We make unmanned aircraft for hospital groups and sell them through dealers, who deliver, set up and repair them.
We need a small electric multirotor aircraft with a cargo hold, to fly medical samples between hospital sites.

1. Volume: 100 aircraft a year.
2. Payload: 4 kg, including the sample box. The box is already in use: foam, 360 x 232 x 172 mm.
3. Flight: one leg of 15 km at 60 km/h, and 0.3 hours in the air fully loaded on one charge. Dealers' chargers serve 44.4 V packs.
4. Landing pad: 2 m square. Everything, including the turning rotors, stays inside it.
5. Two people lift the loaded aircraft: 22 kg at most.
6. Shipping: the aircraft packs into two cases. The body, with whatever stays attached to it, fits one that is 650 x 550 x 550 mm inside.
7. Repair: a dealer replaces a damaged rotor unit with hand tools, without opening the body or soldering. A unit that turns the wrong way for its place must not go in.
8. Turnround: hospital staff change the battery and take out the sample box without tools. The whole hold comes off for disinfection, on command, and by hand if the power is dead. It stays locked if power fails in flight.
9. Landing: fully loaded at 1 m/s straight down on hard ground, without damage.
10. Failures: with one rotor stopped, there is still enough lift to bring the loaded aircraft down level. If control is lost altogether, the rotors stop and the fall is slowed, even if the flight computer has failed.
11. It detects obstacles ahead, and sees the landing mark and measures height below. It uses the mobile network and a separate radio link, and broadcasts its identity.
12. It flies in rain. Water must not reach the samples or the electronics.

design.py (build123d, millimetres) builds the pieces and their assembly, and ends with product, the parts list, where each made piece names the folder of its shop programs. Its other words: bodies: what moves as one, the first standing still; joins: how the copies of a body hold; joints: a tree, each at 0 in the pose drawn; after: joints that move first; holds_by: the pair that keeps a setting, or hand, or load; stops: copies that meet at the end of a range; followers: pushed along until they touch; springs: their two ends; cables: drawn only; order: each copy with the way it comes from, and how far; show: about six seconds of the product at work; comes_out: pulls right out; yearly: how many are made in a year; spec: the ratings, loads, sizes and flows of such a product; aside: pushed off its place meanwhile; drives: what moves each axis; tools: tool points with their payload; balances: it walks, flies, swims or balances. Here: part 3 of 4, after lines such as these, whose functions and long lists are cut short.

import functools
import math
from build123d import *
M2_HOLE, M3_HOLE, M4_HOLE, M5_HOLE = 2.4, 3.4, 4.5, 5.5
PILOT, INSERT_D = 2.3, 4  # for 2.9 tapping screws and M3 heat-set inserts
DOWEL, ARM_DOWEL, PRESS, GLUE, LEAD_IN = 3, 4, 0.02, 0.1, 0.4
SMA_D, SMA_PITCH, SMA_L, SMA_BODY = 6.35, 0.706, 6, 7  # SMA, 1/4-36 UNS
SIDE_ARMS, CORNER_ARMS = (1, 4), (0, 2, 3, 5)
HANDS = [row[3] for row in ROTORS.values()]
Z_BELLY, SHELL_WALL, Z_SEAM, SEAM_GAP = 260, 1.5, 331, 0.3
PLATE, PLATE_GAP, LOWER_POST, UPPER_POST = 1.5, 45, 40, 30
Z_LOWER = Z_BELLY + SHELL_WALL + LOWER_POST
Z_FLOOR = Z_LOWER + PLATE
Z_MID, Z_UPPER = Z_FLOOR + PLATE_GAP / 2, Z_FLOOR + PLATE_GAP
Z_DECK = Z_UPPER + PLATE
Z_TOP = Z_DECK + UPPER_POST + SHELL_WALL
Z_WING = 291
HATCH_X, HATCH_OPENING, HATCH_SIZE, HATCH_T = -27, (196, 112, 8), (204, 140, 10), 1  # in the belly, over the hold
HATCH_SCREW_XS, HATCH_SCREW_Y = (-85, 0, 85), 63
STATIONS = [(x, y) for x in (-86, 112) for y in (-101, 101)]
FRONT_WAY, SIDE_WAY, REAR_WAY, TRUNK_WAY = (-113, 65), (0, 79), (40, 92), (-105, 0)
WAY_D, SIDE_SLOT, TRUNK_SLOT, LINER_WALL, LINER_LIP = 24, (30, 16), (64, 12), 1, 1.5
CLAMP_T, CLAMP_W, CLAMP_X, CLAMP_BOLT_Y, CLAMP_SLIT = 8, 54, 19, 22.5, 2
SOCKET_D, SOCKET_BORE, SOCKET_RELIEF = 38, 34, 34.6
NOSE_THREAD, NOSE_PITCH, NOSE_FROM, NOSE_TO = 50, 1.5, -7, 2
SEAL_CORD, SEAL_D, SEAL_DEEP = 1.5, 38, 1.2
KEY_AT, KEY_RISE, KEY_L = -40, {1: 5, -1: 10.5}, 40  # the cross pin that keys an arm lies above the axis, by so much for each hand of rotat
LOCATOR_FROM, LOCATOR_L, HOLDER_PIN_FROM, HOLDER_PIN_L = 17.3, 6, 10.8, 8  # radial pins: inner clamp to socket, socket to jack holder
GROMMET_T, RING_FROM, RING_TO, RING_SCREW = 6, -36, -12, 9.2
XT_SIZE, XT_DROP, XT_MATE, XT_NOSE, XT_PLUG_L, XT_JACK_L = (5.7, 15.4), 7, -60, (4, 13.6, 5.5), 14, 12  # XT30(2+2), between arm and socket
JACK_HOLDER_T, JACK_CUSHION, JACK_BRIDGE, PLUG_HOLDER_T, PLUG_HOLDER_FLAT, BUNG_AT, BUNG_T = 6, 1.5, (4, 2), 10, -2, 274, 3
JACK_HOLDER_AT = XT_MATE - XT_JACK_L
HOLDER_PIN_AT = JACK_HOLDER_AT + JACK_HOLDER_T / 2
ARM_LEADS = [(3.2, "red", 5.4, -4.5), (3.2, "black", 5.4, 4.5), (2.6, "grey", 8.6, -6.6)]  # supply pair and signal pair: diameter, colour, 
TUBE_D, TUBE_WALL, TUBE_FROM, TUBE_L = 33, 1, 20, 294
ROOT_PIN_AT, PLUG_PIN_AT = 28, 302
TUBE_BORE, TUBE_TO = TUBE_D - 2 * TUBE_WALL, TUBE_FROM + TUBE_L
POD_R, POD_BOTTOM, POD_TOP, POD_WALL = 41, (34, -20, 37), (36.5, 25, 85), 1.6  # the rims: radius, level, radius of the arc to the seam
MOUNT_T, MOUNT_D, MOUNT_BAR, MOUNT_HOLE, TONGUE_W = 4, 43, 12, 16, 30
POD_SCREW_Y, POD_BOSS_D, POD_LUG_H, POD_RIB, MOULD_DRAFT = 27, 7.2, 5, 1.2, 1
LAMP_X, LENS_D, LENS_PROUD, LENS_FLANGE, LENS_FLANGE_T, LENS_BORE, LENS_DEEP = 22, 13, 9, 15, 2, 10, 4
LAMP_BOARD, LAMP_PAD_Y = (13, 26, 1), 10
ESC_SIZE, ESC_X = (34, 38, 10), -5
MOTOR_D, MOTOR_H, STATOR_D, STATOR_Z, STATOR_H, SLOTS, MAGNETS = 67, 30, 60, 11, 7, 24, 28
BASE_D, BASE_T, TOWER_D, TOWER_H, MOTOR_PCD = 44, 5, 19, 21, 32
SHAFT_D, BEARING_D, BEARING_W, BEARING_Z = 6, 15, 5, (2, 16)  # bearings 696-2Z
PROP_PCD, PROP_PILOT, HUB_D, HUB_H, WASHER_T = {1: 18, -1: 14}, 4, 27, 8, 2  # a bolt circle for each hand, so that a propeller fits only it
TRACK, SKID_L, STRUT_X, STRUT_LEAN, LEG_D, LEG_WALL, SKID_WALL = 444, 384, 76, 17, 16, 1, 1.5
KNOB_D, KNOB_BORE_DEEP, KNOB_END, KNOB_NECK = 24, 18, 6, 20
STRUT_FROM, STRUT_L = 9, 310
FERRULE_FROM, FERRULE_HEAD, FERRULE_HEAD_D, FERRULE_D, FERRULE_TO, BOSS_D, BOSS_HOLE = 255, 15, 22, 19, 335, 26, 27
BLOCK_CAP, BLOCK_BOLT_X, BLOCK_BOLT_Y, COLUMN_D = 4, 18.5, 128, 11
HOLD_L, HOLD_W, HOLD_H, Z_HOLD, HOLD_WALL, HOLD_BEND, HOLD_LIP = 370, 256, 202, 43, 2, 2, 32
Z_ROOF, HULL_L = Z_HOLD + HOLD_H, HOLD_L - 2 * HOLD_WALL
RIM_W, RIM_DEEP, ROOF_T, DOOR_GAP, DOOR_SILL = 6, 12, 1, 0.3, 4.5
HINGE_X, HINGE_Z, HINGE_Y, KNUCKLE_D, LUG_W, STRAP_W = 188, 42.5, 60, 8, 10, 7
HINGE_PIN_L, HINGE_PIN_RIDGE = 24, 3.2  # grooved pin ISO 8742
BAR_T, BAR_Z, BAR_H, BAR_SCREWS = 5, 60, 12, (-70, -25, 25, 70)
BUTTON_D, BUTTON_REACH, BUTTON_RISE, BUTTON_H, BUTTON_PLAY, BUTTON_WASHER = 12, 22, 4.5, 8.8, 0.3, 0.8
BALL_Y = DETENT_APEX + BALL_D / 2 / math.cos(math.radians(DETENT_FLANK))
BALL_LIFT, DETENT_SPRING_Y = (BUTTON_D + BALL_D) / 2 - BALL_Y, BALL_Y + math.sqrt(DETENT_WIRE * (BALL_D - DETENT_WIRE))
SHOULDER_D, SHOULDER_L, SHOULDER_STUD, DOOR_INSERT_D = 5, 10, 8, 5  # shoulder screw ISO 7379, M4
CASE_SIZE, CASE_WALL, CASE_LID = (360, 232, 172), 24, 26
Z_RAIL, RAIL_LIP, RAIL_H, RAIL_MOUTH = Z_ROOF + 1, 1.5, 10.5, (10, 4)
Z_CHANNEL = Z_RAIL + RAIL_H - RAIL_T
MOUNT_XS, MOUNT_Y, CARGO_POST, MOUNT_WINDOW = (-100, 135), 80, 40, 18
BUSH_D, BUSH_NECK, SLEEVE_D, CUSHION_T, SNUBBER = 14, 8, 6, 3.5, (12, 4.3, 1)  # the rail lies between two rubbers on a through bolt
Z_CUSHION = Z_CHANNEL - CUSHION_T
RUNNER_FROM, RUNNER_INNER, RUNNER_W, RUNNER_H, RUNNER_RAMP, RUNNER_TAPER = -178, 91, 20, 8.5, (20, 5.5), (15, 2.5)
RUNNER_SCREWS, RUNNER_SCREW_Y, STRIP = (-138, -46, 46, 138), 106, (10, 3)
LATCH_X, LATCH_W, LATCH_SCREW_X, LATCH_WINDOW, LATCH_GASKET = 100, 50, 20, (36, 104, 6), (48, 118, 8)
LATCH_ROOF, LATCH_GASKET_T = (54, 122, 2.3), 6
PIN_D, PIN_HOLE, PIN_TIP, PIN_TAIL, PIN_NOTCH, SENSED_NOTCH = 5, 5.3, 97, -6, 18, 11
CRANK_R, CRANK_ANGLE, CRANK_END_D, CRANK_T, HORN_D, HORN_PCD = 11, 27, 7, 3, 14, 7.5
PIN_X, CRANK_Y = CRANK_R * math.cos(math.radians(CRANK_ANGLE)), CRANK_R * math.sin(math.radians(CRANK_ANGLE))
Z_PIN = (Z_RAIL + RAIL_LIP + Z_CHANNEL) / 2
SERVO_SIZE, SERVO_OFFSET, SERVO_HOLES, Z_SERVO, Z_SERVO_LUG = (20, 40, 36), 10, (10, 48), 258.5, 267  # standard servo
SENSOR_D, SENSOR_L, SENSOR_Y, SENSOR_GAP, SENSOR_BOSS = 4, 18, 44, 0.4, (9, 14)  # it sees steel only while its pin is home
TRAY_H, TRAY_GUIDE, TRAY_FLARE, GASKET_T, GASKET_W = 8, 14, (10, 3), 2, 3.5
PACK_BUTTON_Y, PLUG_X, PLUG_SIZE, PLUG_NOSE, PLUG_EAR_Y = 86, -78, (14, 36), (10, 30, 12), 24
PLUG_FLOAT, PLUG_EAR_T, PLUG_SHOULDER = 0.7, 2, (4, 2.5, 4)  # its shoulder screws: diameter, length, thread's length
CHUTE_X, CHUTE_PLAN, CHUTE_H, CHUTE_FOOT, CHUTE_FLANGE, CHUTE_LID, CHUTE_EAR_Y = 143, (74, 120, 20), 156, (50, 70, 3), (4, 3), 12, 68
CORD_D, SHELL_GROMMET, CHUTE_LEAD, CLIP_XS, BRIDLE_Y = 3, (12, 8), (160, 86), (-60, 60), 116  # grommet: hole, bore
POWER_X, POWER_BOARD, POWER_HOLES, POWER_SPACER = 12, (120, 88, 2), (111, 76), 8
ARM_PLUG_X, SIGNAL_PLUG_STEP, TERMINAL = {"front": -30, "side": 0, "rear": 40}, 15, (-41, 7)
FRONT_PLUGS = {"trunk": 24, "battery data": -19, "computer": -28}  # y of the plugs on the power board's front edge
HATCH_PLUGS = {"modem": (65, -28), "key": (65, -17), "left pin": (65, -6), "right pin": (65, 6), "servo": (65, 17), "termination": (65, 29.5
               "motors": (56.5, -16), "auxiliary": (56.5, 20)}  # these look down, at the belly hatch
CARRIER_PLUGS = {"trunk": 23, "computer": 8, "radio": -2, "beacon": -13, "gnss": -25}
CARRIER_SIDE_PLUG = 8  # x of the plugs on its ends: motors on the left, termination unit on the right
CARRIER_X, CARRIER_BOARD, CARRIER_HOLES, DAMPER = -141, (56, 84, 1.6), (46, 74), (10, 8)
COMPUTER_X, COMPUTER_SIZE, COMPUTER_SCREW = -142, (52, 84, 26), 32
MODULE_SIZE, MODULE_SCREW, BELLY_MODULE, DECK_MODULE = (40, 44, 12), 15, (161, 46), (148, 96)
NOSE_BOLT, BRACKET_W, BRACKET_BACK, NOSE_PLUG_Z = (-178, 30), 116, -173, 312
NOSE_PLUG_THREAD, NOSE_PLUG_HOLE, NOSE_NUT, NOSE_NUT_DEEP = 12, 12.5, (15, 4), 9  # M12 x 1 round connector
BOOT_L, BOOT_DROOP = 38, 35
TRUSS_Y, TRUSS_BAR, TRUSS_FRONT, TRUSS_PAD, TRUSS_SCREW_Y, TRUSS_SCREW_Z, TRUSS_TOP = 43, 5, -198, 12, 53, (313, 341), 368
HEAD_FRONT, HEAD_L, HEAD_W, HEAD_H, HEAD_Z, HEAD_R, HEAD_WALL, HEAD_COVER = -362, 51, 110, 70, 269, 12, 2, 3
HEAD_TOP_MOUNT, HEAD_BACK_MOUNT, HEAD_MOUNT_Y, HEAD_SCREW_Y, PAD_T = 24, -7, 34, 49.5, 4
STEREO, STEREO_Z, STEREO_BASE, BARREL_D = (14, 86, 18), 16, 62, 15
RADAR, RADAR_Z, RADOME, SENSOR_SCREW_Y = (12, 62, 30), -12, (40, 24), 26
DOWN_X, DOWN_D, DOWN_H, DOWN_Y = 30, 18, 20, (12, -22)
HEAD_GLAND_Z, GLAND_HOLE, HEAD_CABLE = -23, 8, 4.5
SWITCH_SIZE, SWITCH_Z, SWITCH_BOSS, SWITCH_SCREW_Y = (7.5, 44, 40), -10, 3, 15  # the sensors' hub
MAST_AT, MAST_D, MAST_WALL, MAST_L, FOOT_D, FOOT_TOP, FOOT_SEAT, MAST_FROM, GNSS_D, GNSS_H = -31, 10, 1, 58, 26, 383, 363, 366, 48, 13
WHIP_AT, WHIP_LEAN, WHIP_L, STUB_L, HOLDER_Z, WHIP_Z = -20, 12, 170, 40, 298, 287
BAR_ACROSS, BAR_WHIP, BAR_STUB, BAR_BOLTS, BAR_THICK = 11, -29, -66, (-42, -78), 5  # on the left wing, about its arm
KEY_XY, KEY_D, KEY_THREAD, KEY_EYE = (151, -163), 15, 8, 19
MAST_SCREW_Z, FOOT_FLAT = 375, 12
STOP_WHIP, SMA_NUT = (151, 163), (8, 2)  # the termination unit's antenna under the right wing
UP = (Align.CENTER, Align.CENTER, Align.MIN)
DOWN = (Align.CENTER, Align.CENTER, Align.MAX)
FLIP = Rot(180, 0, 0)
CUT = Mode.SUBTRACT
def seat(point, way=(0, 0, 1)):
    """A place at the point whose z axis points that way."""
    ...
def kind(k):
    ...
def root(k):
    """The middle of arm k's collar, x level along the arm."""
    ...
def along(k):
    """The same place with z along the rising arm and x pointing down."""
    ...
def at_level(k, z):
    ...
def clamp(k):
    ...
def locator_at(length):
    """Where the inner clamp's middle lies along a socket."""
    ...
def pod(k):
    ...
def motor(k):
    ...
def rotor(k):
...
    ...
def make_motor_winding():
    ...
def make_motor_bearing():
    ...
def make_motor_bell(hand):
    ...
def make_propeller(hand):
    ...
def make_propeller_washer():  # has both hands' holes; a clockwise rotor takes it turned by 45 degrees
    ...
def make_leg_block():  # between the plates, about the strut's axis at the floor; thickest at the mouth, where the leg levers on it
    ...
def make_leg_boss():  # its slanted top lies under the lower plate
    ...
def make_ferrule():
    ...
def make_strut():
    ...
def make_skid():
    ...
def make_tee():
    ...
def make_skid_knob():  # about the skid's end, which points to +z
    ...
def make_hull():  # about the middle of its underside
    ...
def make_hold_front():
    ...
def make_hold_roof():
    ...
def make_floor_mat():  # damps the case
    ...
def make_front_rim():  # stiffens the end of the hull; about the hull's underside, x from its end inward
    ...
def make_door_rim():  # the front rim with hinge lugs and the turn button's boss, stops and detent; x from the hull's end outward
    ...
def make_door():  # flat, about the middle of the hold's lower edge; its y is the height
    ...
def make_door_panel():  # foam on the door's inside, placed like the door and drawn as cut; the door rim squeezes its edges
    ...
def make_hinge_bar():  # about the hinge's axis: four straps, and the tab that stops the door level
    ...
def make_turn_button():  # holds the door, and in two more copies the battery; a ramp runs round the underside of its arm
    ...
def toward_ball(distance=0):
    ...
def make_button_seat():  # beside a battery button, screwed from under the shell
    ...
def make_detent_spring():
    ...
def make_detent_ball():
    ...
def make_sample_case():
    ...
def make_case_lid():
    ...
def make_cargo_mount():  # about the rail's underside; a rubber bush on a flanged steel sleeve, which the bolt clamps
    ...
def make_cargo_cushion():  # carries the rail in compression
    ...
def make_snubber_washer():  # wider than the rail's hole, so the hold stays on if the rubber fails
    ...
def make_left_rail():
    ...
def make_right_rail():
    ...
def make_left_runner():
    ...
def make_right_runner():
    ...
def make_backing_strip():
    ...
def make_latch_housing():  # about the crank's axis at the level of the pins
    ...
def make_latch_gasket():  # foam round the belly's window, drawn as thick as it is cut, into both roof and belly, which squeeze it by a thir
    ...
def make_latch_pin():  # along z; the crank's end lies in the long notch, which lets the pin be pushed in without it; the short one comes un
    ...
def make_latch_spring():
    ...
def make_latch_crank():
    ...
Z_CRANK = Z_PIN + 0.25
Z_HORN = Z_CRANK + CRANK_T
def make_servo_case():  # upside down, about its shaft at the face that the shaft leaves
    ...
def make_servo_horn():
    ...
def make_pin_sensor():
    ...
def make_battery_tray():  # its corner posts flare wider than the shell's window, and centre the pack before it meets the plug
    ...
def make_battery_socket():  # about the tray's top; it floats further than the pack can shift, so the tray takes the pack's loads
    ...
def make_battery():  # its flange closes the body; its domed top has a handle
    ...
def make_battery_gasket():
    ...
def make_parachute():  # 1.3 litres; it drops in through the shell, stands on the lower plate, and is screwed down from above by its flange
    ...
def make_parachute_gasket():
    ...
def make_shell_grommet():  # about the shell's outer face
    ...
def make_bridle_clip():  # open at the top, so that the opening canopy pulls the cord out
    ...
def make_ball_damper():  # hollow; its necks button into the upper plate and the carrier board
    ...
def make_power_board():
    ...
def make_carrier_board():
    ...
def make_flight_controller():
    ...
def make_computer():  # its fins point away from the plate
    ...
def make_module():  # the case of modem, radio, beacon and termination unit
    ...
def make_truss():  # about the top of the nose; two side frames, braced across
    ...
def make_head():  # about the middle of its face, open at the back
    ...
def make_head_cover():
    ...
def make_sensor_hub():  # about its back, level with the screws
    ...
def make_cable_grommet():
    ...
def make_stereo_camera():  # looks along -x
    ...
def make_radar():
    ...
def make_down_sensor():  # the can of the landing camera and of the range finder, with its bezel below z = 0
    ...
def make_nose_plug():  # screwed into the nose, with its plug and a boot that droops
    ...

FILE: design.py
def make_mast_foot():  # a saddle on the left spout, about the mast at the seam's level
    with BuildPart() as foot:
        Cylinder(FOOT_D / 2, FOOT_TOP - Z_SEAM, align=UP)
        fillet(foot.edges().group_by(Axis.Z)[-1], 3)
        add(Pos(-MAST_AT, 0, 3 * GLUE) * spout("long", 1, 0), mode=CUT)
        with Locations((0, 0, MAST_FROM - Z_SEAM)):
            Cylinder(MAST_D / 2 + GLUE, MAST_L, align=UP, mode=CUT)
        Cylinder(MAST_D / 2 - MAST_WALL, MAST_L, align=UP, mode=CUT)
        with Locations((0, 0, FOOT_TOP - Z_SEAM)):
            add(lead_in(MAST_D + 2 * GLUE), mode=CUT)
        with Locations([(0, y, FOOT_SEAT - Z_SEAM) for _, y in SIDE_RING_SCREWS]):
            Cylinder(M3_HOLE / 2, 30, mode=CUT)
        with Locations([(0, y * 1.3, FOOT_SEAT - Z_SEAM) for _, y in SIDE_RING_SCREWS]):
            Box(6, 6 + 0.6 * RING_SCREW, 30, align=UP, mode=CUT)
        with Locations(seat((FOOT_FLAT, 0, MAST_SCREW_Z - Z_SEAM), (1, 0, 0))):  # one screw holds and clocks the mast, which lifts out to free the foot's screws
            Cylinder(3.2, FOOT_D, align=UP, mode=CUT)
            Cylinder(INSERT_D / 2, 5, align=DOWN, mode=CUT)
            Cylinder(M3_HOLE / 2, FOOT_FLAT, align=DOWN, mode=CUT)
    return foot.part


def make_mast():
    with BuildPart() as mast:
        add(tube(MAST_D, MAST_WALL, MAST_L))
        with Locations(seat((0, 0, MAST_SCREW_Z - MAST_FROM), (1, 0, 0))):
            Cylinder((3 + GLUE) / 2, MAST_D, align=UP, mode=CUT)
    return mast.part


def make_gnss_antenna():  # about the mast's end
    r = GNSS_D / 2
    with BuildPart() as disc:
        revolve(section([(0, 0), (MAST_D / 2 + GLUE, 0), (MAST_D / 2 + GLUE, -12), (7.5, -12), (9, -1), (r, 2), (r, GNSS_H), (0, GNSS_H)]), Axis.Z)
        fillet(disc.edges().group_by(Axis.Z)[-1], 6)
    return disc.part


def make_whip_holder():  # a saddle under a side spout, about the collar at the seam's level
    whip = Pos(0, 0, -Z_SEAM) * WHIP
    with BuildPart() as holder:
        with BuildSketch(Plane.XY.offset(HOLDER_Z - Z_SEAM)):
            with Locations((MAST_AT, 0)):
                SlotCenterToCenter(2 * RING_SCREW, 9, rotation=90)
            with Locations(((MAST_AT + WHIP_AT) / 2, 0)):
                SlotCenterToCenter(WHIP_AT - MAST_AT, 14)
        extrude(amount=12)
        with Locations(whip):
            Cylinder(6, 14, align=UP)
        add(spout("long", -1, 0), mode=CUT)
        with Locations(whip):
            Cylinder(SMA_D / 2 + GLUE, 30, align=UP, mode=CUT)
        with Locations(SIDE_RING_SCREWS):
            Cylinder(M3_HOLE / 2, 100, mode=CUT)
    return holder.part


def make_antenna_bar():  # under the left wing, about its arm's collar
    with BuildPart() as bar:
        with BuildSketch():
            with Locations(((BAR_WHIP + BAR_BOLTS[1]) / 2, BAR_ACROSS)):
                SlotCenterToCenter(BAR_WHIP - BAR_BOLTS[1], 14)
            with Locations([(x, BAR_ACROSS) for x in BAR_BOLTS]):
                Circle(M3_HOLE / 2, mode=CUT)
        extrude(amount=-BAR_THICK)
        with Locations(BAR_WHIP_SEAT, BAR_STUB_SEAT):
            Cylinder(5.5, 8.5, align=UP)
            Cylinder(SMA_D / 2 + GLUE, 20, align=UP, mode=CUT)
    return bar.part


def make_antenna_jack():  # bonded into its holder
    with BuildPart() as jack:
        Cylinder(SMA_D / 2, SMA_BODY, align=UP)
        Cylinder(SMA_D / 2, SMA_L, align=DOWN)
        with Locations((0, 0, -SMA_L)):
            Cylinder(SMA_D / 2 - 0.9, 2, align=UP, mode=CUT)
    return jack.part


def make_bulkhead_jack():  # about the shell's inner face
    with BuildPart() as jack:
        with BuildSketch():
            RegularPolygon(SMA_NUT[0] / 2 + 0.75, 6, major_radius=False)
        extrude(amount=2)
        Cylinder(SMA_D / 2, 6, align=UP)
        Cylinder(SMA_D / 2, SHELL_WALL + SMA_NUT[1] + SMA_L, align=DOWN)
    return jack.part


def make_whip():  # hangs from its SMA thread
    with BuildPart() as whip:
        revolve(section([(0, -SMA_L), (SMA_D / 2, -SMA_L), (SMA_D / 2, 0), (5.5, 0), (5.5, -12), (5, -13), (5, -42), (3.5, -50), (2.6, 2 - WHIP_L), (1.5, -WHIP_L), (0, -WHIP_L)]), Axis.Z)
    return whip.part


def make_stub():
    with BuildPart() as stub:
        revolve(section([(0, -SMA_L), (SMA_D / 2, -SMA_L), (SMA_D / 2, 0), (4.5, 0), (4.5, -8), (3.5, -10), (3, 2 - STUB_L), (2, -STUB_L), (0, -STUB_L)]), Axis.Z)
    return stub.part


def make_power_key():  # a panel socket with its key in
    with BuildPart() as key:
        revolve(section([(0, 7), (KEY_THREAD / 2, 7), (KEY_THREAD / 2, 0), (KEY_D / 2, 0), (KEY_D / 2, -12), (KEY_D / 2 - 2, -14), (0, -14)]), Axis.Z)
        with Locations((0, 0, -14)):
            Box(KEY_D - 4, 3, 9, align=DOWN)
        with Locations((0, 0, -KEY_EYE)):
            Cylinder(2.5, 3, rotation=(90, 0, 0), mode=CUT)
    return key.part


# ---------------------------------------------------------------- standard parts

BUTTON_HEADS, CAP_HEADS = {3: (5.7, 1.65, 2), 4: (7.6, 2.2, 2.5), 5: (9.5, 2.75, 3)}, {2: (3.8, 2, 1.5), 3: (5.5, 3, 2.5), 4: (7, 4, 3)}

def screw(d, length, head, height, key, domed):
    r, tip = head / 2, 0.12 * d
    crown = [(r, 0.15 * height), (0.9 * r, 0.4 * height), (0.7 * r, 0.75 * height), (0.45 * r, height)] if domed else [(r, 0.9 * height), (0.9 * r, height)]
    with BuildPart() as piece:
        revolve(section([(0, -length), (d / 2 - tip, -length), (d / 2, tip - length), (d / 2, 0), (r, 0), *crown, (0, height)]), Axis.Z)
        with BuildSketch(Plane.XY.offset(height)):
            RegularPolygon(key / 2, 6, major_radius=False)
        extrude(amount=-0.55 * height, mode=CUT)
    return piece.part


@functools.cache
def button_screw(d, length):
    return screw(d, length, *BUTTON_HEADS[d], True)


@functools.cache
def cap_screw(d, length):
    return screw(d, length, *CAP_HEADS[d], False)


@functools.cache
def tapping_screw(length):
    with BuildPart() as piece:
        revolve(section([(0, -length), (0.3, -length), (1.45, 2.3 - length), (1.45, 0), (2.75, 0), (2.75, 1.4), (1.8, 2.4), (0, 2.4)]), Axis.Z)
        with Locations((0, 0, 2.4)):
            Box(2.8, 0.7, 1.3, align=DOWN, mode=CUT)
            Box(0.7, 2.8, 1.3, align=DOWN, mode=CUT)
    return piece.part


@functools.cache
def shoulder_screw(d, length, thread_d, thread_l, head):
    with BuildPart() as piece:
        add(Pos(0, 0, length) * screw(d, length + 1, *head, False))
        split(bisect_by=Plane.XY, keep=Keep.TOP)
        Cylinder(thread_d / 2, thread_l, align=DOWN)
    return piece.part


@functools.cache
def nut(d, flats, height, ring=0):
    with BuildPart() as piece:
        with BuildSketch():
            RegularPolygon(flats / 2, 6, major_radius=False)
        extrude(amount=height)
        if ring:
            Cylinder(flats / 2 - 0.3, height + ring, align=UP)
        Cylinder(d / 2, height + ring, align=UP, mode=CUT)
    return piece.part


@functools.cache
def standoff(d, length, stud):
    """Hexagonal, tapped at z = length; at z = 0 it has a stud, or is tapped too."""
    with BuildPart() as piece:
        with BuildSketch():
            RegularPolygon({3: 2.75, 4: 3.5}[d], 6, major_radius=False)
        extrude(amount=length)
        with Locations((0, 0, length)):
            Cylinder(d / 2, 3 * d, align=DOWN, mode=CUT)
        if stud:
            Cylinder(d / 2, stud, align=DOWN)
        else:
            Cylinder(d / 2, 3 * d, align=UP, mode=CUT)
    return piece.part


@functools.cache
def bobbin(d, across, height, stud, deep):
    """A gel mount, tapped at its top, with a stud below."""
    with BuildPart() as piece:
        Cylinder(across / 2, height, align=UP)
        with Locations((0, 0, height)):
            Cylinder(d / 2, deep, align=DOWN, mode=CUT)
        Cylinder(d / 2, stud, align=DOWN)
    return piece.part


@functools.cache
def dowel(length, d=DOWEL):
    r = d / 2
    with BuildPart() as piece:
        revolve(section([(0, 0), (r - 0.3, 0), (r, 0.3), (r, length - 0.3), (r - 0.3, length), (0, length)]), Axis.Z)
    return piece.part


def grooved_pin():
    """The grooves raise its middle third, which grips the lug; the straps turn on its plain ends."""
    r, ridge, third = DOWEL / 2, HINGE_PIN_RIDGE / 2, HINGE_PIN_L / 3
    with BuildPart() as piece:
        add(dowel(HINGE_PIN_L))
        revolve(section([(0, third), (r, third), (ridge, third + 1), (ridge, 2 * third - 1), (r, 2 * third), (0, 2 * third)]), Axis.Z)
        with Locations((0, 0, HINGE_PIN_L / 2)):
            with PolarLocations(r, 3):
                Box(0.6, 0.3, third, mode=CUT)
    return piece.part


@functools.cache
def insert(length, d=3):
    with BuildPart() as piece:
        Cylinder((d + 1) / 2, length, align=DOWN)
        Cylinder(d / 2, length, align=DOWN, mode=CUT)
    return piece.part


def o_ring(bore):
    with BuildPart() as piece:
        Torus((bore + SEAL_CORD) / 2, SEAL_CORD / 2)
    return piece.part


def across(length, turn=(90, 0, 0)):
    """A place for a pin lying across the z axis, centred on it."""
    return Rot(*turn) * Pos(0, 0, -length / 2)


def above(points, z):
    return [Pos(x, y, z) for x, y in points]


def below(points, z):
    return [Pos(x, y, z) * FLIP for x, y in points]


def copies(piece, places):
    return [place * piece for place in places]


if __name__ == "__main__":
    HOLD, UPRIGHT, BOTH_SIDES = Pos(0, 0, Z_HOLD), Rot(0, 90, 0) * Rot(0, 0, 90), [Pos(0, 0, Z_SEAM), Pos(0, 0, Z_SEAM) * FLIP]
    assembly = Compound(children=[
        Pos(0, 0, Z_LOWER) * make_lower_plate(),  # Lower plate-1
        Pos(0, 0, Z_UPPER) * make_upper_plate(),  # Upper plate-1
        *copies(make_arm_clamp(), [clamp(k) * Rot(0, turn, 0) * Pos(CLAMP_X, 0, 0) for turn in (0, 180) for k in ARMS]),  # Arm clamp
        *copies(make_short_socket(), map(along, CORNER_ARMS)),  # Short socket
        *copies(make_long_socket(), map(along, SIDE_ARMS)),  # Long socket
        *copies(dowel(KEY_L, ARM_DOWEL), [along(k) * Pos(-KEY_RISE[HANDS[k]], 0, KEY_AT) * across(KEY_L) for k in ARMS]),  # Socket pin
        *copies(dowel(LOCATOR_L), [along(k) * radial(locator_at(kind(k)), LOCATOR_FROM) for k in ARMS]),  # Locating pin
        *copies(dowel(HOLDER_PIN_L), [along(k) * radial(HOLDER_PIN_AT, HOLDER_PIN_FROM) for k in ARMS]),  # Holder pin
        *copies(make_grommet(), [at_level(k, Z_SEAM) * Pos(GROMMET_AT, 0, 0) * Rot(0, 90, 0) for k in CORNER_ARMS]),  # Grommet
        *copies(make_spout_ring(), [at_level(k, Z_SEAM) for k in SIDE_ARMS]),  # Spout ring
        *copies(make_leg_block(), [Pos(x, side * strut_y(Z_FLOOR), Z_FLOOR) * Rot(0, 0, 90 + 90 * side) for x, side in STRUTS]),  # Leg block
        Pos(0, 0, Z_MID) * make_nose_bracket(),  # Nose bracket-1
        *copies(cap_screw(4, 55), above(FRAME_BOLTS, Z_DECK)),  # Frame bolt
        *copies(nut(4, 7, 3.2, 1.8), below(FRAME_BOLTS, Z_LOWER)),  # Frame nut
        *copies(standoff(3, PLATE_GAP, 0), above(STATIONS, Z_FLOOR)),  # Plate spacer
        *copies(standoff(3, LOWER_POST, 8), below(STATIONS, Z_LOWER)),  # Lower post
        *copies(standoff(3, UPPER_POST, 8), above(STATIONS, Z_DECK)),  # Upper post
        *copies(standoff(4, UPPER_POST, 0), above(PACK_BUTTONS, Z_DECK)),  # Button post
        *copies(standoff(4, UPPER_POST, 0), above(CHUTE_SCREWS, Z_DECK)),  # Parachute post
        Pos(0, 0, Z_SEAM) * make_lower_shell(),  # Lower shell-1
        Pos(0, 0, Z_SEAM) * make_upper_shell(),  # Upper shell-1
        *copies(button_screw(3, 8), below(STATIONS, Z_BELLY) + above(STATIONS, Z_TOP)),  # Shell screw
        *copies(seam_tapes()[0], BOTH_SIDES),  # Nose tape
        *copies(seam_tapes()[1], BOTH_SIDES),  # Front tape
        *copies(seam_tapes()[2], BOTH_SIDES),  # Rear tape
        Pos(0, 0, Z_SEAM) * seam_tapes()[3],  # Tail tape-1
        *copies(make_hatch_strip(), above(both([(HATCH_X, HATCH_SCREW_Y)]), Z_BELLY + SHELL_WALL)),  # Hatch strip
        Pos(HATCH_X, 0, Z_BELLY - HATCH_T) * make_belly_hatch(),  # Belly hatch-1
        *copies(button_screw(3, 6), [Pos(HATCH_X, 0, 0) * place for place in below(HATCH_SCREWS, Z_BELLY - HATCH_T)]),  # Hatch screw
        *copies(way_liner(WAY_D, WAY_D), above(both([FRONT_WAY, REAR_WAY]), Z_LOWER) + above(SLINGS, Z_UPPER)),  # Round liner
        *copies(way_liner(*SIDE_SLOT), above(both([SIDE_WAY]), Z_LOWER)),  # Slot liner

        *copies(o_ring(SOCKET_BORE), [along(k) * Pos(0, 0, NOSE_TO - SEAL_DEEP / 2) for k in ARMS]),  # Arm seal
        *copies(make_jack_holder(), [along(k) * Pos(0, 0, JACK_HOLDER_AT) for k in ARMS]),  # Jack holder
        *copies(make_jack_cushion(), [along(k) * Pos(XT_DROP, 0, JACK_HOLDER_AT) for k in ARMS]),  # Jack cushion
        *copies(make_arm_jack(), [along(k) * Pos(XT_DROP, 0, XT_MATE) for k in ARMS]),  # Arm jack
        *copies(make_arm_plug(), [along(k) * Pos(XT_DROP, 0, XT_MATE) for k in ARMS]),  # Arm plug
        *copies(make_plug_holder(), [along(k) * Pos(0, 0, XT_MATE) for k in ARMS]),  # Plug holder
        *copies(make_tube_bung(), [along(k) * Pos(0, 0, BUNG_AT) for k in ARMS]),  # Tube bung
        *copies(make_arm_root_ccw(), map(along, ARMS[0::2])),  # Arm root CCW
        *copies(make_arm_root_cw(), map(along, ARMS[1::2])),  # Arm root CW
        *copies(make_collar(), map(along, ARMS)),  # Collar
        *copies(make_arm_tube(), [along(k) * Pos(0, 0, TUBE_FROM) for k in ARMS]),  # Arm tube
        *copies(dowel(40, ARM_DOWEL), [along(k) * Pos(0, 0, ROOT_PIN_AT) * across(40) for k in ARMS]),  # Root pin
        *copies(make_tube_plug(), [along(k) * Pos(0, 0, PLUG_PIN_AT) for k in ARMS]),  # Tube plug
        *copies(dowel(32), [along(k) * Pos(0, 0, PLUG_PIN_AT) * across(32, (0, 90, 0)) for k in ARMS]),  # Plug pin
        *copies(make_motor_plate(), [pod(k) * Pos(0, 0, -MOUNT_T / 2) for k in ARMS]),  # Motor plate
        *copies(make_pod_top(), map(pod, ARMS)),  # Pod top
        *copies(insert(4), [motor(k) * place for k in ARMS for place in below(both([(0, POD_SCREW_Y)]), 0)]),  # Pod insert
        *copies(make_pod_bowl(), map(pod, ARMS)),  # Pod bowl
        *copies(make_pod_cap(), [pod(k) * Pos(0, 0, POD_BOTTOM[1]) for k in ARMS]),  # Pod cap
        *copies(button_screw(3, 25), [pod(k) * place for k in ARMS for place in below(both([(0, POD_SCREW_Y)]), POD_BOTTOM[1])]),  # Pod screw
        *copies(make_speed_controller(), [pod(k) * Pos(ESC_X, 0, Z_CAP) for k in ARMS]),  # Speed controller
        *copies(make_lens(), [pod(k) * Pos(LAMP_X, 0, Z_CAP) * FLIP for k in CORNER_ARMS]),  # White lens
        pod(1) * Pos(LAMP_X, 0, Z_CAP) * FLIP * make_lens(),  # Green lens-1
        pod(4) * Pos(LAMP_X, 0, Z_CAP) * FLIP * make_lens(),  # Red lens-1
        *copies(make_lamp_board(), [pod(k) * Pos(LAMP_X, 0, Z_CAP + LENS_FLANGE_T + LAMP_BOARD[2]) * FLIP for k in ARMS]),  # Lamp board
        *copies(make_motor_base(), map(motor, ARMS)),  # Motor base
        *copies(make_motor_stator(), map(motor, ARMS)),  # Motor stator
        *copies(make_motor_winding(), map(motor, ARMS)),  # Motor winding
        *copies(make_motor_bearing(), [motor(k) * Pos(0, 0, z) for k in ARMS for z in BEARING_Z]),  # Motor bearing
        *copies(make_motor_bell(1), map(rotor, ARMS[0::2])),  # Motor bell CCW
        *copies(make_motor_bell(-1), map(rotor, ARMS[1::2])),  # Motor bell CW
        *copies(button_screw(4, 8), [pod(k) * place for k in ARMS for place in below(circle_of(MOTOR_PCD, 4), -MOUNT_T / 2)]),  # Motor screw
        *copies(make_propeller(1), [rotor(k) * Pos(0, 0, MOTOR_H) for k in ARMS[0::2]]),  # Propeller CCW
        *copies(make_propeller(-1), [rotor(k) * Pos(0, 0, MOTOR_H) for k in ARMS[1::2]]),  # Propeller CW
        *copies(make_propeller_washer(), [rotor(k) * Pos(0, 0, MOTOR_H + HUB_H) * Rot(0, 0, 0 if HANDS[k] > 0 else 45) for k in ARMS]),  # Propeller washer
        *copies(cap_screw(3, 16), [rotor(k) * place for k in ARMS for place in above(circle_of(PROP_PCD[HANDS[k]], 4), MOTOR_H + HUB_H + WASHER_T)]),  # Propeller screw

        *copies(make_leg_boss(), [strut(*s) * Pos(0, 0, FERRULE_FROM + FERRULE_HEAD) for s in STRUTS]),  # Leg boss
        *copies(make_ferrule(), [strut(*s) * Pos(0, 0, FERRULE_FROM) for s in STRUTS]),  # Ferrule
        *copies(button_screw(5, 16), [strut(*s) * Pos(0, 0, FERRULE_TO + BLOCK_CAP) for s in STRUTS]),  # Leg screw
        *copies(make_strut(), [strut(*s) * Pos(0, 0, STRUT_FROM) for s in STRUTS]),  # Strut
        *copies(make_tee(), [strut(*s) for s in STRUTS]),  # Tee
        *copies(make_skid(), [seat((-SKID_L / 2, side * TRACK / 2, KNOB_D / 2), (1, 0, 0)) for side in (-1, 1)]),  # Skid
        *copies(make_skid_knob(), [seat((i * SKID_L / 2, side * TRACK / 2, KNOB_D / 2), (i, 0, 0)) for side in (-1, 1) for i in (-1, 1)]),  # Skid knob

        *copies(standoff(4, CARGO_POST, 0), above(CARGO_MOUNTS, Z_LOWER - CARGO_POST)),  # Cargo post
        *copies(button_screw(4, 8), above(CARGO_MOUNTS, Z_FLOOR) + below(PACK_BUTTONS + CHUTE_SCREWS, Z_UPPER)),  # Post screw
        *copies(make_cargo_mount(), above(CARGO_MOUNTS, Z_CHANNEL)),  # Cargo mount
        *copies(make_cargo_cushion(), above(CARGO_MOUNTS, Z_CUSHION)),  # Cargo cushion
        *copies(make_snubber_washer(), below(CARGO_MOUNTS, Z_CUSHION)),  # Snubber washer
        *copies(button_screw(4, 20), below(CARGO_MOUNTS, Z_CUSHION - SNUBBER[2])),  # Mount screw
        Pos(0, 0, Z_RAIL) * make_left_rail(),  # Left rail-1
        Pos(0, 0, Z_RAIL) * make_right_rail(),  # Right rail-1
        LATCH * make_latch_housing(),  # Latch housing-1
        Pos(LATCH_X, 0, (Z_CHANNEL + LATCH_ROOF[2] + Z_BELLY - LATCH_GASKET_T) / 2) * make_latch_gasket(),  # Latch gasket-1
        *copies(insert(5), [LATCH * place for place in above(LATCH_SCREWS, Z_CHANNEL - Z_PIN)]),  # Latch insert
        *copies(button_screw(3, 8), [LATCH * place for place in above(LATCH_SCREWS, Z_RAIL + RAIL_H - Z_PIN)]),  # Latch screw
        *copies(make_latch_pin(), [place * Pos(PIN_X, 0, 0) * Rot(-90, 0, 0) for place in LATCH_SIDES]),  # Latch pin
        *copies(make_latch_spring(), [place * Pos(PIN_X, PIN_TAIL, 0) * Rot(90, 0, 0) for place in LATCH_SIDES]),  # Latch spring
        *copies(make_pin_sensor(), [place * SENSOR for place in LATCH_SIDES]),  # Pin sensor
        Pos(LATCH_X, 0, Z_SERVO) * make_servo_case(),  # Servo case-1
        Pos(LATCH_X, 0, Z_HORN) * Rot(0, 0, CRANK_ANGLE) * make_servo_horn(),  # Servo horn-1
        Pos(LATCH_X, 0, Z_CRANK) * Rot(0, 0, CRANK_ANGLE) * make_latch_crank(),  # Latch crank-1
        *copies(cap_screw(2, 6), [Pos(LATCH_X, 0, 0) * place for place in below(circle_of(HORN_PCD, 2, 90 + CRANK_ANGLE), Z_CRANK)]),  # Crank screw
        *copies(tapping_screw(9.5), [Pos(LATCH_X, 0, 0) * place for place in above(SERVO_SCREWS, Z_SERVO_LUG + 2.5)]),  # Servo screw

        HOLD * make_hull(),  # Hull-1
        Pos(-HOLD_L / 2, 0, Z_HOLD + HOLD_H / 2) * UPRIGHT * make_hold_front(),  # Hold front-1
        HOLD * Pos(-HULL_L / 2, 0, 0) * make_front_rim(),  # Front rim-1
        HOLD * Pos(HULL_L / 2, 0, 0) * make_door_rim(),  # Door rim-1
        Pos(0, 0, Z_ROOF - HOLD_WALL - ROOF_T) * make_hold_roof(),  # Hold roof-1
        HOLD * Pos(0, 0, HOLD_WALL) * make_floor_mat(),  # Floor mat-1
        Pos(0, 0, Z_ROOF) * make_left_runner(),  # Left runner-1
        Pos(0, 0, Z_ROOF) * make_right_runner(),  # Right runner-1
        *copies(make_backing_strip(), above(both([(0, RUNNER_SCREW_Y)]), Z_ROOF - HOLD_WALL - ROOF_T - STRIP[1])),  # Backing strip
        *copies(button_screw(3, 16), above(both([(x, RUNNER_SCREW_Y) for x in RUNNER_SCREWS]), Z_ROOF + RUNNER_H)),  # Runner screw
        HOLD * Pos(DOOR_X, 0, 0) * UPRIGHT * make_door(),  # Door-1
        HOLD * Pos(DOOR_X, 0, 0) * UPRIGHT * make_door_panel(),  # Door panel-1
        Pos(HINGE_X, 0, HINGE_Z) * make_hinge_bar(),  # Hinge bar-1
        *copies(insert(4), [seat((DOOR_X + HOLD_WALL, y, BAR_Z), (-1, 0, 0)) for y in BAR_SCREWS]),  # Hinge insert
        *copies(button_screw(3, 6), [seat((DOOR_X, y, BAR_Z), (-1, 0, 0)) for y in BAR_SCREWS]),  # Door screw
        *copies(grooved_pin(), [Pos(HINGE_X, side * HINGE_Y, HINGE_Z) * across(HINGE_PIN_L) for side in (-1, 1)]),  # Hinge pin
        DOOR_BUTTON * insert(6, 4),  # Door insert-1
        *copies(tube(9, 2.35, BUTTON_WASHER), BUTTONS),  # Button washer
        *copies(make_turn_button(), [place * Pos(0, 0, BUTTON_WASHER) for place in BUTTONS]),  # Turn button
        *copies(o_ring(SHOULDER_D), [place * Pos(0, 0, BUTTON_WASHER + (BUTTON_H + SHOULDER_L) / 2) for place in BUTTONS]),  # Friction ring
        *copies(shoulder_screw(SHOULDER_D, SHOULDER_L, 4, SHOULDER_STUD, (9, 4, 2.5)), [place * Pos(0, 0, BUTTON_WASHER) for place in BUTTONS]),  # Button screw
        *copies(make_button_seat(), BUTTONS[:2]),  # Button seat
        *copies(tapping_screw(9.5), below(SEAT_SCREW_SPOTS, Z_TOP - SHELL_WALL)),  # Seat screw
        *copies(make_detent_ball(), [place * toward_ball(BALL_Y) for place in BUTTONS]),  # Detent ball
        *copies(make_detent_spring(), [place * toward_ball(DETENT_SPRING_Y) for place in BUTTONS]),  # Detent spring
        Pos(CASE_X, 0, Z_CASE) * make_sample_case(),  # Sample case-1
        Pos(CASE_X, 0, Z_CASE + CASE_SIZE[2] - CASE_LID) * make_case_lid(),  # Case lid-1

        Pos(0, 0, Z_FLOOR) * make_battery_tray(),  # Battery tray-1
        *copies(insert(5), below(POWER_POSTS, Z_FLOOR) + above(PLUG_SCREWS, Z_FLOOR + TRAY_H - PLUG_EAR_T)),  # Tray insert
        Pos(PLUG_X, 0, Z_FLOOR + TRAY_H) * make_battery_socket(),  # Battery socket-1
        *copies(shoulder_screw(*PLUG_SHOULDER[:2], 3, PLUG_SHOULDER[2], (8, 2, 2)), above(PLUG_SCREWS, Z_FLOOR + TRAY_H - PLUG_EAR_T)),  # Socket screw
        Pos(0, 0, Z_FLOOR + TRAY_H) * make_battery(),  # Battery-1
        Pos(0, 0, Z_TOP) * make_battery_gasket(),  # Battery gasket-1
        Pos(POWER_X, 0, Z_POWER) * FLIP * make_power_board(),  # Power board-1
        *copies(tube(6, 1.4, POWER_SPACER), above(POWER_POSTS, Z_POWER)),  # Board spacer
        *copies(button_screw(3, 16), below(POWER_POSTS, Z_POWER - POWER_BOARD[2])),  # Power board screw
        Pos(CARRIER_X, 0, Z_CARRIER) * make_carrier_board(),  # Carrier board-1
        Pos(CARRIER_X, 0, Z_CARRIER + CARRIER_BOARD[2]) * make_flight_controller(),  # Flight controller-1
        *copies(make_ball_damper(), above(CARRIER_POSTS, Z_DECK)),  # Ball damper
        *copies(bobbin(3, *DAMPER, 5, 5), [HEAD * place for place in HEAD_MOUNTS]),  # Damper
        Pos(COMPUTER_X, 0, Z_LOWER) * FLIP * make_computer(),  # Mission computer-1
        Pos(BELLY_MODULE[0], -BELLY_MODULE[1], Z_LOWER) * FLIP * make_module(),  # Modem-1
        Pos(BELLY_MODULE[0], BELLY_MODULE[1], Z_LOWER) * FLIP * make_module(),  # Radio-1
        Pos(DECK_MODULE[0], -DECK_MODULE[1], Z_DECK) * make_module(),  # Beacon-1
        Pos(DECK_MODULE[0], DECK_MODULE[1], Z_DECK) * make_module(),  # Termination receiver-1
        *copies(button_screw(3, 6), above(COMPUTER_SCREWS + BELLY_SCREWS, Z_FLOOR) + below(DECK_SCREWS, Z_UPPER)),  # Module screw
        Pos(CHUTE_X, 0, Z_FLOOR) * make_parachute(),  # Parachute-1
        Pos(CHUTE_X, 0, Z_TOP) * make_parachute_gasket(),  # Parachute gasket-1
        *copies(button_screw(4, 16), above(CHUTE_SCREWS, Z_TOP + GASKET_T + CHUTE_FLANGE[1])),  # Parachute screw
        *copies(make_shell_grommet(), [Pos(x, y, z) for (x, y), z in zip([*SLINGS, CHUTE_LEAD], [*SLING_LEVELS, Z_TOP])]),  # Shell grommet
        *copies(make_bridle_clip(), above(BRIDLE_CLIPS, Z_TOP)),  # Bridle clip

        Pos(TRUSS_FRONT, 0, TRUSS_TOP) * make_truss(),  # Truss-1
        *copies(tapping_screw(19), [seat((TRUSS_FRONT, y, z), (-1, 0, 0)) for y, z in TRUSS_SCREWS]),  # Truss screw
        HEAD * make_head(),  # Head-1
        HEAD * make_head_cover(),  # Head cover-1
        *copies(tapping_screw(9.5), [HEAD * seat((HEAD_L + HEAD_COVER, side * HEAD_SCREW_Y, 0), (1, 0, 0)) for side in (-1, 1)]),  # Cover screw
        *copies(insert(5), [HEAD * place for place in HEAD_MOUNTS]),  # Head insert
        *copies(button_screw(3, 8), [HEAD * place * Pos(0, 0, DAMPER[1] + PAD_T) for place in HEAD_MOUNTS]),  # Head screw
        HEAD * Pos(HEAD_WALL + 1, 0, STEREO_Z) * make_stereo_camera(),  # Stereo camera-1
        HEAD * Pos(HEAD_WALL + 1, 0, RADAR_Z) * make_radar(),  # Radar-1
        *copies(cap_screw(3, 8), [HEAD * seat((0, y, z), (-1, 0, 0)) for y, z in HEAD_SENSOR_SCREWS]),  # Sensor screw
        HEAD * Pos(HEAD_L - SWITCH_BOSS, 0, 0) * make_sensor_hub(),  # Sensor hub-1
        *copies(button_screw(3, 10), [HEAD * seat((HEAD_L + HEAD_COVER, side * SWITCH_SCREW_Y, 0), (1, 0, 0)) for side in (-1, 1)]),  # Hub screw

        HEAD * Pos(DOWN_X, DOWN_Y[0], -HEAD_H / 2) * make_down_sensor(),  # Landing camera-1
        HEAD * Pos(DOWN_X, DOWN_Y[1], -HEAD_H / 2) * make_down_sensor(),  # Range finder-1
        NOSE_PLUG * make_nose_plug(),  # Nose plug-1
        NOSE_PLUG * Pos(0, 0, -NOSE_NUT_DEEP) * FLIP * nut(NOSE_PLUG_THREAD, *NOSE_NUT),  # Nose nut-1
        HEAD * seat((HEAD_L, 0, HEAD_GLAND_Z), (1, 0, 0)) * make_cable_grommet(),  # Cable grommet-1
        at_level(4, Z_SEAM) * Pos(MAST_AT, 0, 0) * make_mast_foot(),  # Mast foot-1
        at_level(4, MAST_FROM) * Pos(MAST_AT, 0, 0) * make_mast(),  # Mast-1
        MAST_SCREW * insert(4),  # Mast insert-1
        MAST_SCREW * button_screw(3, 10),  # Mast screw-1
        at_level(4, MAST_FROM + MAST_L) * Pos(MAST_AT, 0, 0) * make_gnss_antenna(),  # GNSS antenna-1
        *copies(make_whip_holder(), [at_level(k, Z_SEAM) for k in SIDE_ARMS]),  # Whip holder
        *copies(tapping_screw(13), [at_level(k, 0) * place for k in SIDE_ARMS for place in below(SIDE_RING_SCREWS, HOLDER_Z)]),  # Saddle screw
        *copies(tapping_screw(13), [at_level(4, 0) * place for place in above(SIDE_RING_SCREWS, FOOT_SEAT)]),  # Saddle screw
        LEFT_WING * make_antenna_bar(),  # Antenna bar-1
        *copies(button_screw(3, 10), [LEFT_WING * place for place in below([(x, BAR_ACROSS) for x in BAR_BOLTS], -BAR_THICK)]),  # Bar screw
        *copies(nut(3, 5.5, 2.4), [LEFT_WING * Pos(x, BAR_ACROSS, SHELL_WALL) for x in BAR_BOLTS]),  # Bar nut
        *copies(make_antenna_jack(), ANTENNAS),  # Antenna jack
        Pos(*STOP_WHIP, Z_WING + SHELL_WALL) * make_bulkhead_jack(),  # Bulkhead jack-1
        Pos(*STOP_WHIP, Z_WING) * FLIP * nut(SMA_D, *SMA_NUT),  # Jack nut-1
        *copies(make_whip(), [*ANTENNAS[:3], Pos(*STOP_WHIP, Z_WING - SMA_NUT[1])]),  # Whip antenna
        ANTENNAS[3] * make_stub(),  # Stub antenna-1
        Pos(*KEY_XY, Z_WING) * make_power_key(),  # Power key-1
        Pos(*KEY_XY, Z_WING + SHELL_WALL) * nut(KEY_THREAD, 13, 4),  # Key nut-1
    ])


# ---------------------------------------------------------------- cables


def cable(d, colour, *points, material="rubber"):
    """A cable through the corner points, bent to a little over three diameters at each."""
    points = [Vector(p) for p in points]
    ways = [(b - a).normalized() for a, b in zip(points, points[1:])]
    through = [(points[0], ways[0])]
    for a, b, c, u, v in zip(points, points[1:], points[2:], ways, ways[1:]):
        room = min((b - a).length * (0.95 if a is points[0] else 0.49), (c - b).length * (0.95 if c is points[-1] else 0.49))
        lead = min(max(3.3 * d * math.tan(math.radians(u.get_angle(v)) / 2), 2 * d), room)
        through += [(b - u * lead, u), (b + v * lead, v)]
    through.append((points[-1], ways[-1]))
    return {"d": d, "finish": f"{colour} {material}", "through": [["frame", [round(v, 2) for v in p], [round(v, 3) for v in way]] for p, way in through]}


Z_PLUGS, Z_CARRIER_PLUGS = Z_POWER - POWER_BOARD[2] - 2.5, Z_CARRIER + CARRIER_BOARD[2] + 2
POWER_FRONT, POWER_REAR, CARRIER_REAR = POWER_X - POWER_BOARD[0] / 2 + 1, POWER_X + POWER_BOARD[0] / 2 - 1, CARRIER_X + CARRIER_BOARD[0] / 2 - 1


def arm_cables(k):
    """Supply pair and signal lead from the speed controller to the arm's plug, and from the socket's jack to the power board; phases and lamp in the pod."""
    side, station = math.copysign(1, root(k).position.Y), ("rear", "side", "front", "front", "side", "rear")[k]
    esc_back, esc_front, end = ESC_X - ESC_SIZE[0] / 2, ESC_X + ESC_SIZE[0] / 2, socket_end(kind(k))
    leads = []
    for (d, colour, drop, lane), sink in zip(ARM_LEADS, (0, 0, 6)):
        leads.append(cable(d, colour, *[where(pod(k), x, lane, -11.5 - sink / 2) for x in (esc_back, esc_back - 6)], *[where(along(k), drop, lane, z) for z in (TUBE_TO + 1 + sink / 2, XT_MATE + XT_PLUG_L)]))
        x, y, z = where(along(k), drop, lane, end - {"front": 14, "side": 12, "rear": 26}[station] + sink / 2)
        shift = -side * math.copysign(2.5, lane)
        plug = ARM_PLUG_X[station] + (SIGNAL_PLUG_STEP if sink else shift)
        level, points = Z_PLUGS - sink, [where(along(k), drop, lane, XT_MATE - XT_JACK_L), (x, y, z)]
        if station == "rear":
            x, y = REAR_WAY[0] + shift * (not sink) + sink, side * REAR_WAY[1]
            points += [(x + 5 - sink / 3, side * 138, z - sink / 2), (x, y, z - sink / 2)]
        points.append((x, y, level))
        if station == "front":
            points.append((plug, y, level))
        elif sink:
            points.append((plug, side * 60, level + 3))
        leads.append(cable(d, colour, *points, (plug, side * (POWER_BOARD[1] / 2 - 1), Z_PLUGS)))
    for y, colour in ((-6, "red"), (0, "yellow"), (6, "blue")):
        leads.append(cable(3.6, colour, where(pod(k), esc_front, y, -11.5), where(pod(k), 25, y, -11.5), where(motor(k), 25, y, STATOR_Z - 3.2)))
    for y, colour in ((-LAMP_PAD_Y, "black"), (LAMP_PAD_Y, "red")):
        leads.append(cable(1, colour, where(pod(k), esc_front, y, -10.5), where(pod(k), LAMP_X, y, -10.5), where(pod(k), LAMP_X, y, Z_CAP + LENS_FLANGE_T + LAMP_BOARD[2])))
    return leads


def front_plug(name):
    return (POWER_FRONT, FRONT_PLUGS[name], Z_PLUGS)


def to_hatch_plug(name, z, aside=0):
    """A lead's last two points: under the plug at that level, and in it."""
    x, y = HATCH_PLUGS[name]
    return (x, y + aside, z), (x, y + aside, Z_POWER - POWER_BOARD[2] - 6)


def to_carrier(name, x=TRUNK_WAY[0]):
    return (x, CARRIER_PLUGS[name], Z_CARRIER_PLUGS), (CARRIER_REAR - 2, CARRIER_PLUGS[name], Z_CARRIER_PLUGS)


def body_cables():
    socket, computer, trunk = PLUG_X + PLUG_SIZE[0] / 2, COMPUTER_X + COMPUTER_SIZE[0] / 2, TRUNK_WAY[0]
    belly, deck = BELLY_MODULE[0] - MODULE_SIZE[0] / 2, DECK_MODULE[0] - MODULE_SIZE[0] / 2
    lowest, low, under, over, high = Z_BELLY + 8, Z_BELLY + 14, Z_LOWER - 5, Z_FLOOR + 2.3, Z_DECK + 4
    outer, lane = DECK_MODULE[1] + MODULE_SIZE[1] / 2, DECK_MODULE[1] - MODULE_SIZE[1] / 2 + 4
    side_plug, carrier_end, hub = CARRIER_X + CARRIER_SIDE_PLUG, CARRIER_BOARD[1] / 2 - 1, HEAD_L - SWITCH_BOSS - SWITCH_SIZE[0]
    mast, (left, right) = where(root(4), MAST_AT)[:2], (where(place * SENSOR, z=SENSOR_L) for place in LATCH_SIDES)
    gland, boot = HEAD * Pos(HEAD_L, 0, HEAD_GLAND_Z), NOSE_PLUG * NOSE_BOOT * Pos(0, 0, BOOT_L)
    whip, stub = (where(place, z=SMA_BODY) for place in ANTENNAS[2:])
    leads = [
        cable(6.5, "red", (socket, TERMINAL[1], Z_PLUGS - 3), (TERMINAL[0], TERMINAL[1], Z_PLUGS - 3)),
        cable(6.5, "black", (socket, -TERMINAL[1], Z_PLUGS - 3), (TERMINAL[0], -TERMINAL[1], Z_PLUGS - 3)),
        cable(3, "grey", (socket, -15, Z_PLUGS), front_plug("battery data")),
        cable(3.5, "black", front_plug("trunk"), (trunk, FRONT_PLUGS["trunk"], Z_PLUGS), *to_carrier("trunk")),
        cable(3, "red", front_plug("computer"), (computer, FRONT_PLUGS["computer"], Z_PLUGS)),
        cable(2.6, "grey", (computer, CARRIER_PLUGS["computer"], Z_PLUGS), (trunk, CARRIER_PLUGS["computer"], Z_PLUGS), *to_carrier("computer")),
        cable(3, "blue", (computer, -18, Z_PLUGS), (trunk, -18, Z_PLUGS), (trunk, -18, NOSE_PLUG_Z + 1), (COMPUTER_X - 8, 0, NOSE_PLUG_Z + 1), where(NOSE_PLUG, z=-14)),
        cable(3, "red", (belly, -34, under - 2), (belly - 14, -34, under - 2), (LATCH_X + 8, -28, low - 2), *to_hatch_plug("modem", low - 2)),
        cable(2.6, "red", (socket, 15, Z_PLUGS - 6), (socket + 10, 15, Z_PLUGS - 6), (socket + 28, 20, lowest), *to_hatch_plug("auxiliary", lowest)),
        cable(3.2, "grey", (side_plug, -carrier_end, Z_CARRIER_PLUGS), (side_plug, -59, Z_CARRIER_PLUGS), (FRONT_WAY[0] + 4, -59, Z_CARRIER_PLUGS), (FRONT_WAY[0] + 4, -59, lowest),
              (PLUG_X, -44, lowest), (POWER_X + 14, -44, lowest), *to_hatch_plug("motors", lowest)),
        cable(3, "blue", (belly, -52, under - 2), (POWER_REAR + 10, -52, low), (PLUG_X, -52, low), (trunk, -37, Z_PLUGS), (computer, -37, Z_PLUGS)),
        cable(2.6, "grey", (belly, 52, under - 2), (POWER_REAR + 10, 52, low), (PLUG_X, 52, low), (trunk, CARRIER_PLUGS["radio"], low), *to_carrier("radio")),
        *[cable(1.4, colour, (LATCH_X - SERVO_SIZE[0] / 2, HATCH_PLUGS["servo"][1] + y, low), *to_hatch_plug("servo", low, y)) for y, colour in ((-2, "black"), (0, "red"), (2, "orange"))],
        cable(1.8, "grey", right, (*right[:2], low + 7), (POWER_REAR + 11, right[1], low + 7), (POWER_REAR + 11, 12, low), *to_hatch_plug("right pin", low)),
        cable(1.8, "grey", left, (*left[:2], low + 7), (POWER_REAR + 11, -22, low + 7), (POWER_REAR + 8, -8, low), *to_hatch_plug("left pin", low)),
        cable(2, "yellow", (KEY_XY[0], KEY_XY[1] + KEY_THREAD / 2, Z_WING + 6.6), (KEY_XY[0], -115, under + 1), (POWER_REAR + 24, -115, under + 1), (POWER_REAR + 6, -40, low + 2), *to_hatch_plug("key", low + 2)),
        cable(2.6, "yellow", (deck, 86, high), (POWER_REAR + 11, 86, high), (POWER_REAR + 11, 86, low - 4), *to_hatch_plug("termination", low - 4)),
        cable(2.6, "grey", (deck, lane, high), (trunk + 8, lane, high), (trunk - 8, 64, Z_CARRIER_PLUGS), (side_plug, 60, Z_CARRIER_PLUGS), (side_plug, carrier_end, Z_CARRIER_PLUGS)),
        cable(1.8, "black", (STOP_WHIP[0], STOP_WHIP[1] - SMA_D / 2, under), (DECK_MODULE[0], 132, under), (DECK_MODULE[0], 132, high), (DECK_MODULE[0], outer, high)),
        cable(2.6, "red", (*CHUTE_LEAD, Z_DECK + MODULE_SIZE[2]), (*CHUTE_LEAD, Z_TOP + 16), (CHUTE_LEAD[0], CHUTE_PLAN[1] / 2, Z_TOP + 16)),
        cable(2.6, "grey", (deck, -lane, high), (trunk + 8, -lane, high), *to_carrier("beacon", trunk + 8)),
        cable(2.4, "black", (*mast, MAST_FROM + MAST_L), (*mast, high), (0, -114, high), (-40, -112, high), (-62, -82, high), (trunk + 2, -82, high), *to_carrier("gnss", trunk + 2)),
        cable(1.8, "black", whip, (*whip[:2], under + 2), (whip[0] - 9, -174, under + 2), (whip[0] - 9, -140, under - 2), (whip[0] - 1, -BELLY_MODULE[1] - MODULE_SIZE[1] / 2, under)),
        cable(1.8, "black", stub, (*stub[:2], under), (deck - 4, -132, under), (deck - 4, -132, high), (deck + 8, -outer, high)),
        cable(HEAD_CABLE, "black", where(gland, -SWITCH_BOSS), where(gland, 19), where(gland, 19, 0, -42), where(gland, 52, 0, -42), where(gland, 52, 0, 12), where(boot, z=14), where(boot)),
        cable(2, "blue", where(HEAD, HEAD_WALL + 1 + STEREO[0], 0, STEREO_Z), where(HEAD, hub - 16, 0, STEREO_Z), where(HEAD, hub - 7, 0, 5), where(HEAD, hub, 0, 5)),
        cable(2, "grey", where(HEAD, HEAD_WALL + 1 + RADAR[0], -5, RADAR_Z), where(HEAD, hub, -5, RADAR_Z)),
    ]
    for y in DOWN_Y:
        port = math.copysign(min(abs(y), SWITCH_SCREW_Y), y)
        leads.append(cable(1.2, "grey", where(HEAD, DOWN_X, y, DOWN_H - HEAD_H / 2), where(HEAD, DOWN_X, y, -6), where(HEAD, hub, port, -6)))
    for k in SIDE_ARMS:
        side, top = math.copysign(1, root(k).position.Y), where(at_level(k, 0) * WHIP, z=SMA_BODY)
        leads.append(cable(1.8, "black", top, where(at_level(k, over + 2), WHIP_AT + 3.4), (0, side * 143.5, over), (33, side * 143.5, over), (33, side * 112, over), (62, side * 92, over),
                           (88, side * 80, under), (110, side * 64, under), (belly, side * 62, under)))
    return leads


def lanyard():
    """The loop of cord in the key's eye."""
    x, y, z = *KEY_XY, Z_WING - KEY_EYE
    loop = [(0, 0, 0), (0, 9, 0), (17, 7, -3), (21, 0, -26), (5, -7, -20), (0, -9, 0), (0, 0, 0)]
    return cable(2, "black", *[(x + u, y + v, z + w) for u, v, w in loop], material="fabric")


def bridle(k, level):
    """A sling round a corner socket between its two clamps, whose eye stands out of the shell, and the bridle's leg from the launcher to it."""
    x, y, _ = where(clamp(k))
    side, eye, lying = math.copysign(1, y), level + 9, Z_TOP + 1 + CORD_D / 2
    ring = circle_of((SOCKET_D + CORD_D) / math.cos(math.pi / 8), 8, 112.5)
    ends = [[(sense * 1.8, 32), (sense * 1.8, eye - Z_MID)] for sense in (-1, 1)]
    sling = cable(CORD_D, "white", *[where(clamp(k), 0, across, up) for across, up in [*ends[0][::-1], *ring, *ends[1]]], material="fabric")
    start, wall, lid = CHUTE_X - (12 if x > 0 else 16), CHUTE_PLAN[1] / 2 + CORD_D / 2, Z_FLOOR + CHUTE_H - CHUTE_LID
    points = [(start, wall, lid), (start, wall, Z_TOP + 16), (start, wall + 24, lying + 1)]
    if x > 0:
        points += [(start, 130, lying), (start - 8, 152, level + 11)]
    else:
        points += [(start, BRIDLE_Y, lying), (x + 34, BRIDLE_Y, lying)]
    return [sling, cable(CORD_D, "white", *[(u, side * v, w) for u, v, w in points], (x, y, eye), material="fabric")]


# ---------------------------------------------------------------- product


def made(name, material, finish, **more):
    return {name: {"folder": name.lower().replace(" ", "_"), "material": material, "finish": finish, **more}}


def thread(male, d, pitch, start, end):
    return {"male": male, "d": d, "pitch": pitch, "from": list(start), "to": list(end)}


def tapped(d, spots, z0, z1):
    return [thread(False, d, {2: 0.4, 3: 0.5, 4: 0.7, 5: 0.8}[d], (x, y, z0), (x, y, z1)) for x, y in spots]


def unit(name, finish, grams, threads=(), **more):
    return {"bought": name, "finish": finish, "grams": grams, **({"threads": list(threads)} if threads else {}), **more}


def stud(d, length):
    return [thread(True, d, {3: 0.5, 4: 0.7}[d], (0, 0, 0), (0, 0, -length))]


def names(piece, *numbers):
    return [f"{piece}-{n}" for n in numbers]


def some(piece, count, k=0):
    """The k-th set of so many copies."""
    return names(piece, *range(k * count + 1, (k + 1) * count + 1))


def way(place, x=0, y=0, z=1):
    return [round(v, 5) for v in Vector(where(place, x, y, z)) - place.position]


def put(what, direction=None, travel=30):
    step = {"put": [what] if isinstance(what, str) else what}
    return {**step, "from": list(direction), "travel": travel} if direction else step


def group(name, *steps):
    return {"group": name, "steps": list(steps)}


ABOVE, BELOW, AHEAD, BEHIND = (0, 0, 1), (0, 0, -1), (-1, 0, 0), (1, 0, 0)
PALE, ORANGE, BLACK = "#aab3b9 paint", "#e8481c plastic", "#23292e plastic"
AL, AL_PLATE, AL_SHEET = "aluminium 6061-T6", "aluminium 7075-T6", "aluminium 5052-H32"
MOTOR = f"brushless outrunner motor 6007, 160 rpm/V, 48 V 1000 W, propeller's bolt circle {PROP_PCD[1]} mm if anticlockwise, {PROP_PCD[-1]} mm if clockwise"
SERVO, CASE, AXIS = "digital servo 2 N m, 5 V, 2 A at stall", "EPP foam cool box for samples, 6.5 litres", [(0, 0)]
LENSES = ["White lens-1", "Green lens-1", "White lens-2", "White lens-3", "Red lens-1", "White lens-4"]
SOCKETS = ["Short socket-1", "Long socket-1", "Short socket-2", "Short socket-3", "Long socket-2", "Short socket-4"]
SLEEVES = ["Grommet-1", "Spout ring-1", "Grommet-2", "Grommet-3", "Spout ring-2", "Grommet-4"]
TAPES = {"Nose tape": 2, "Front tape": 2, "Rear tape": 2, "Tail tape": 1}
TAPE_COPIES = [name for piece, count in TAPES.items() for name in some(piece, count)]
LINERS = some("Round liner", 4) + some("Slot liner", 2)
ROOTS = [f"Arm root {hand}-{n}" for n in (1, 2, 3) for hand in ("CCW", "CW")]
LOCKS = [("left", "frame", "Button seat-1"), ("right", "frame", "Button seat-2"), ("door", "hold", "Door rim-1")]  # the three turn buttons: body and block that carry them
PROPELLERS = [f"Propeller {hand}-{n}" for n in (1, 2, 3) for hand in ("CCW", "CW")]
BELLS = [f"Motor bell {hand}-{n}" for n in (1, 2, 3) for hand in ("CCW", "CW")]
SOCKET_THREAD = [thread(True, NOSE_THREAD, NOSE_PITCH, (0, 0, NOSE_TO), (0, 0, NOSE_FROM))]
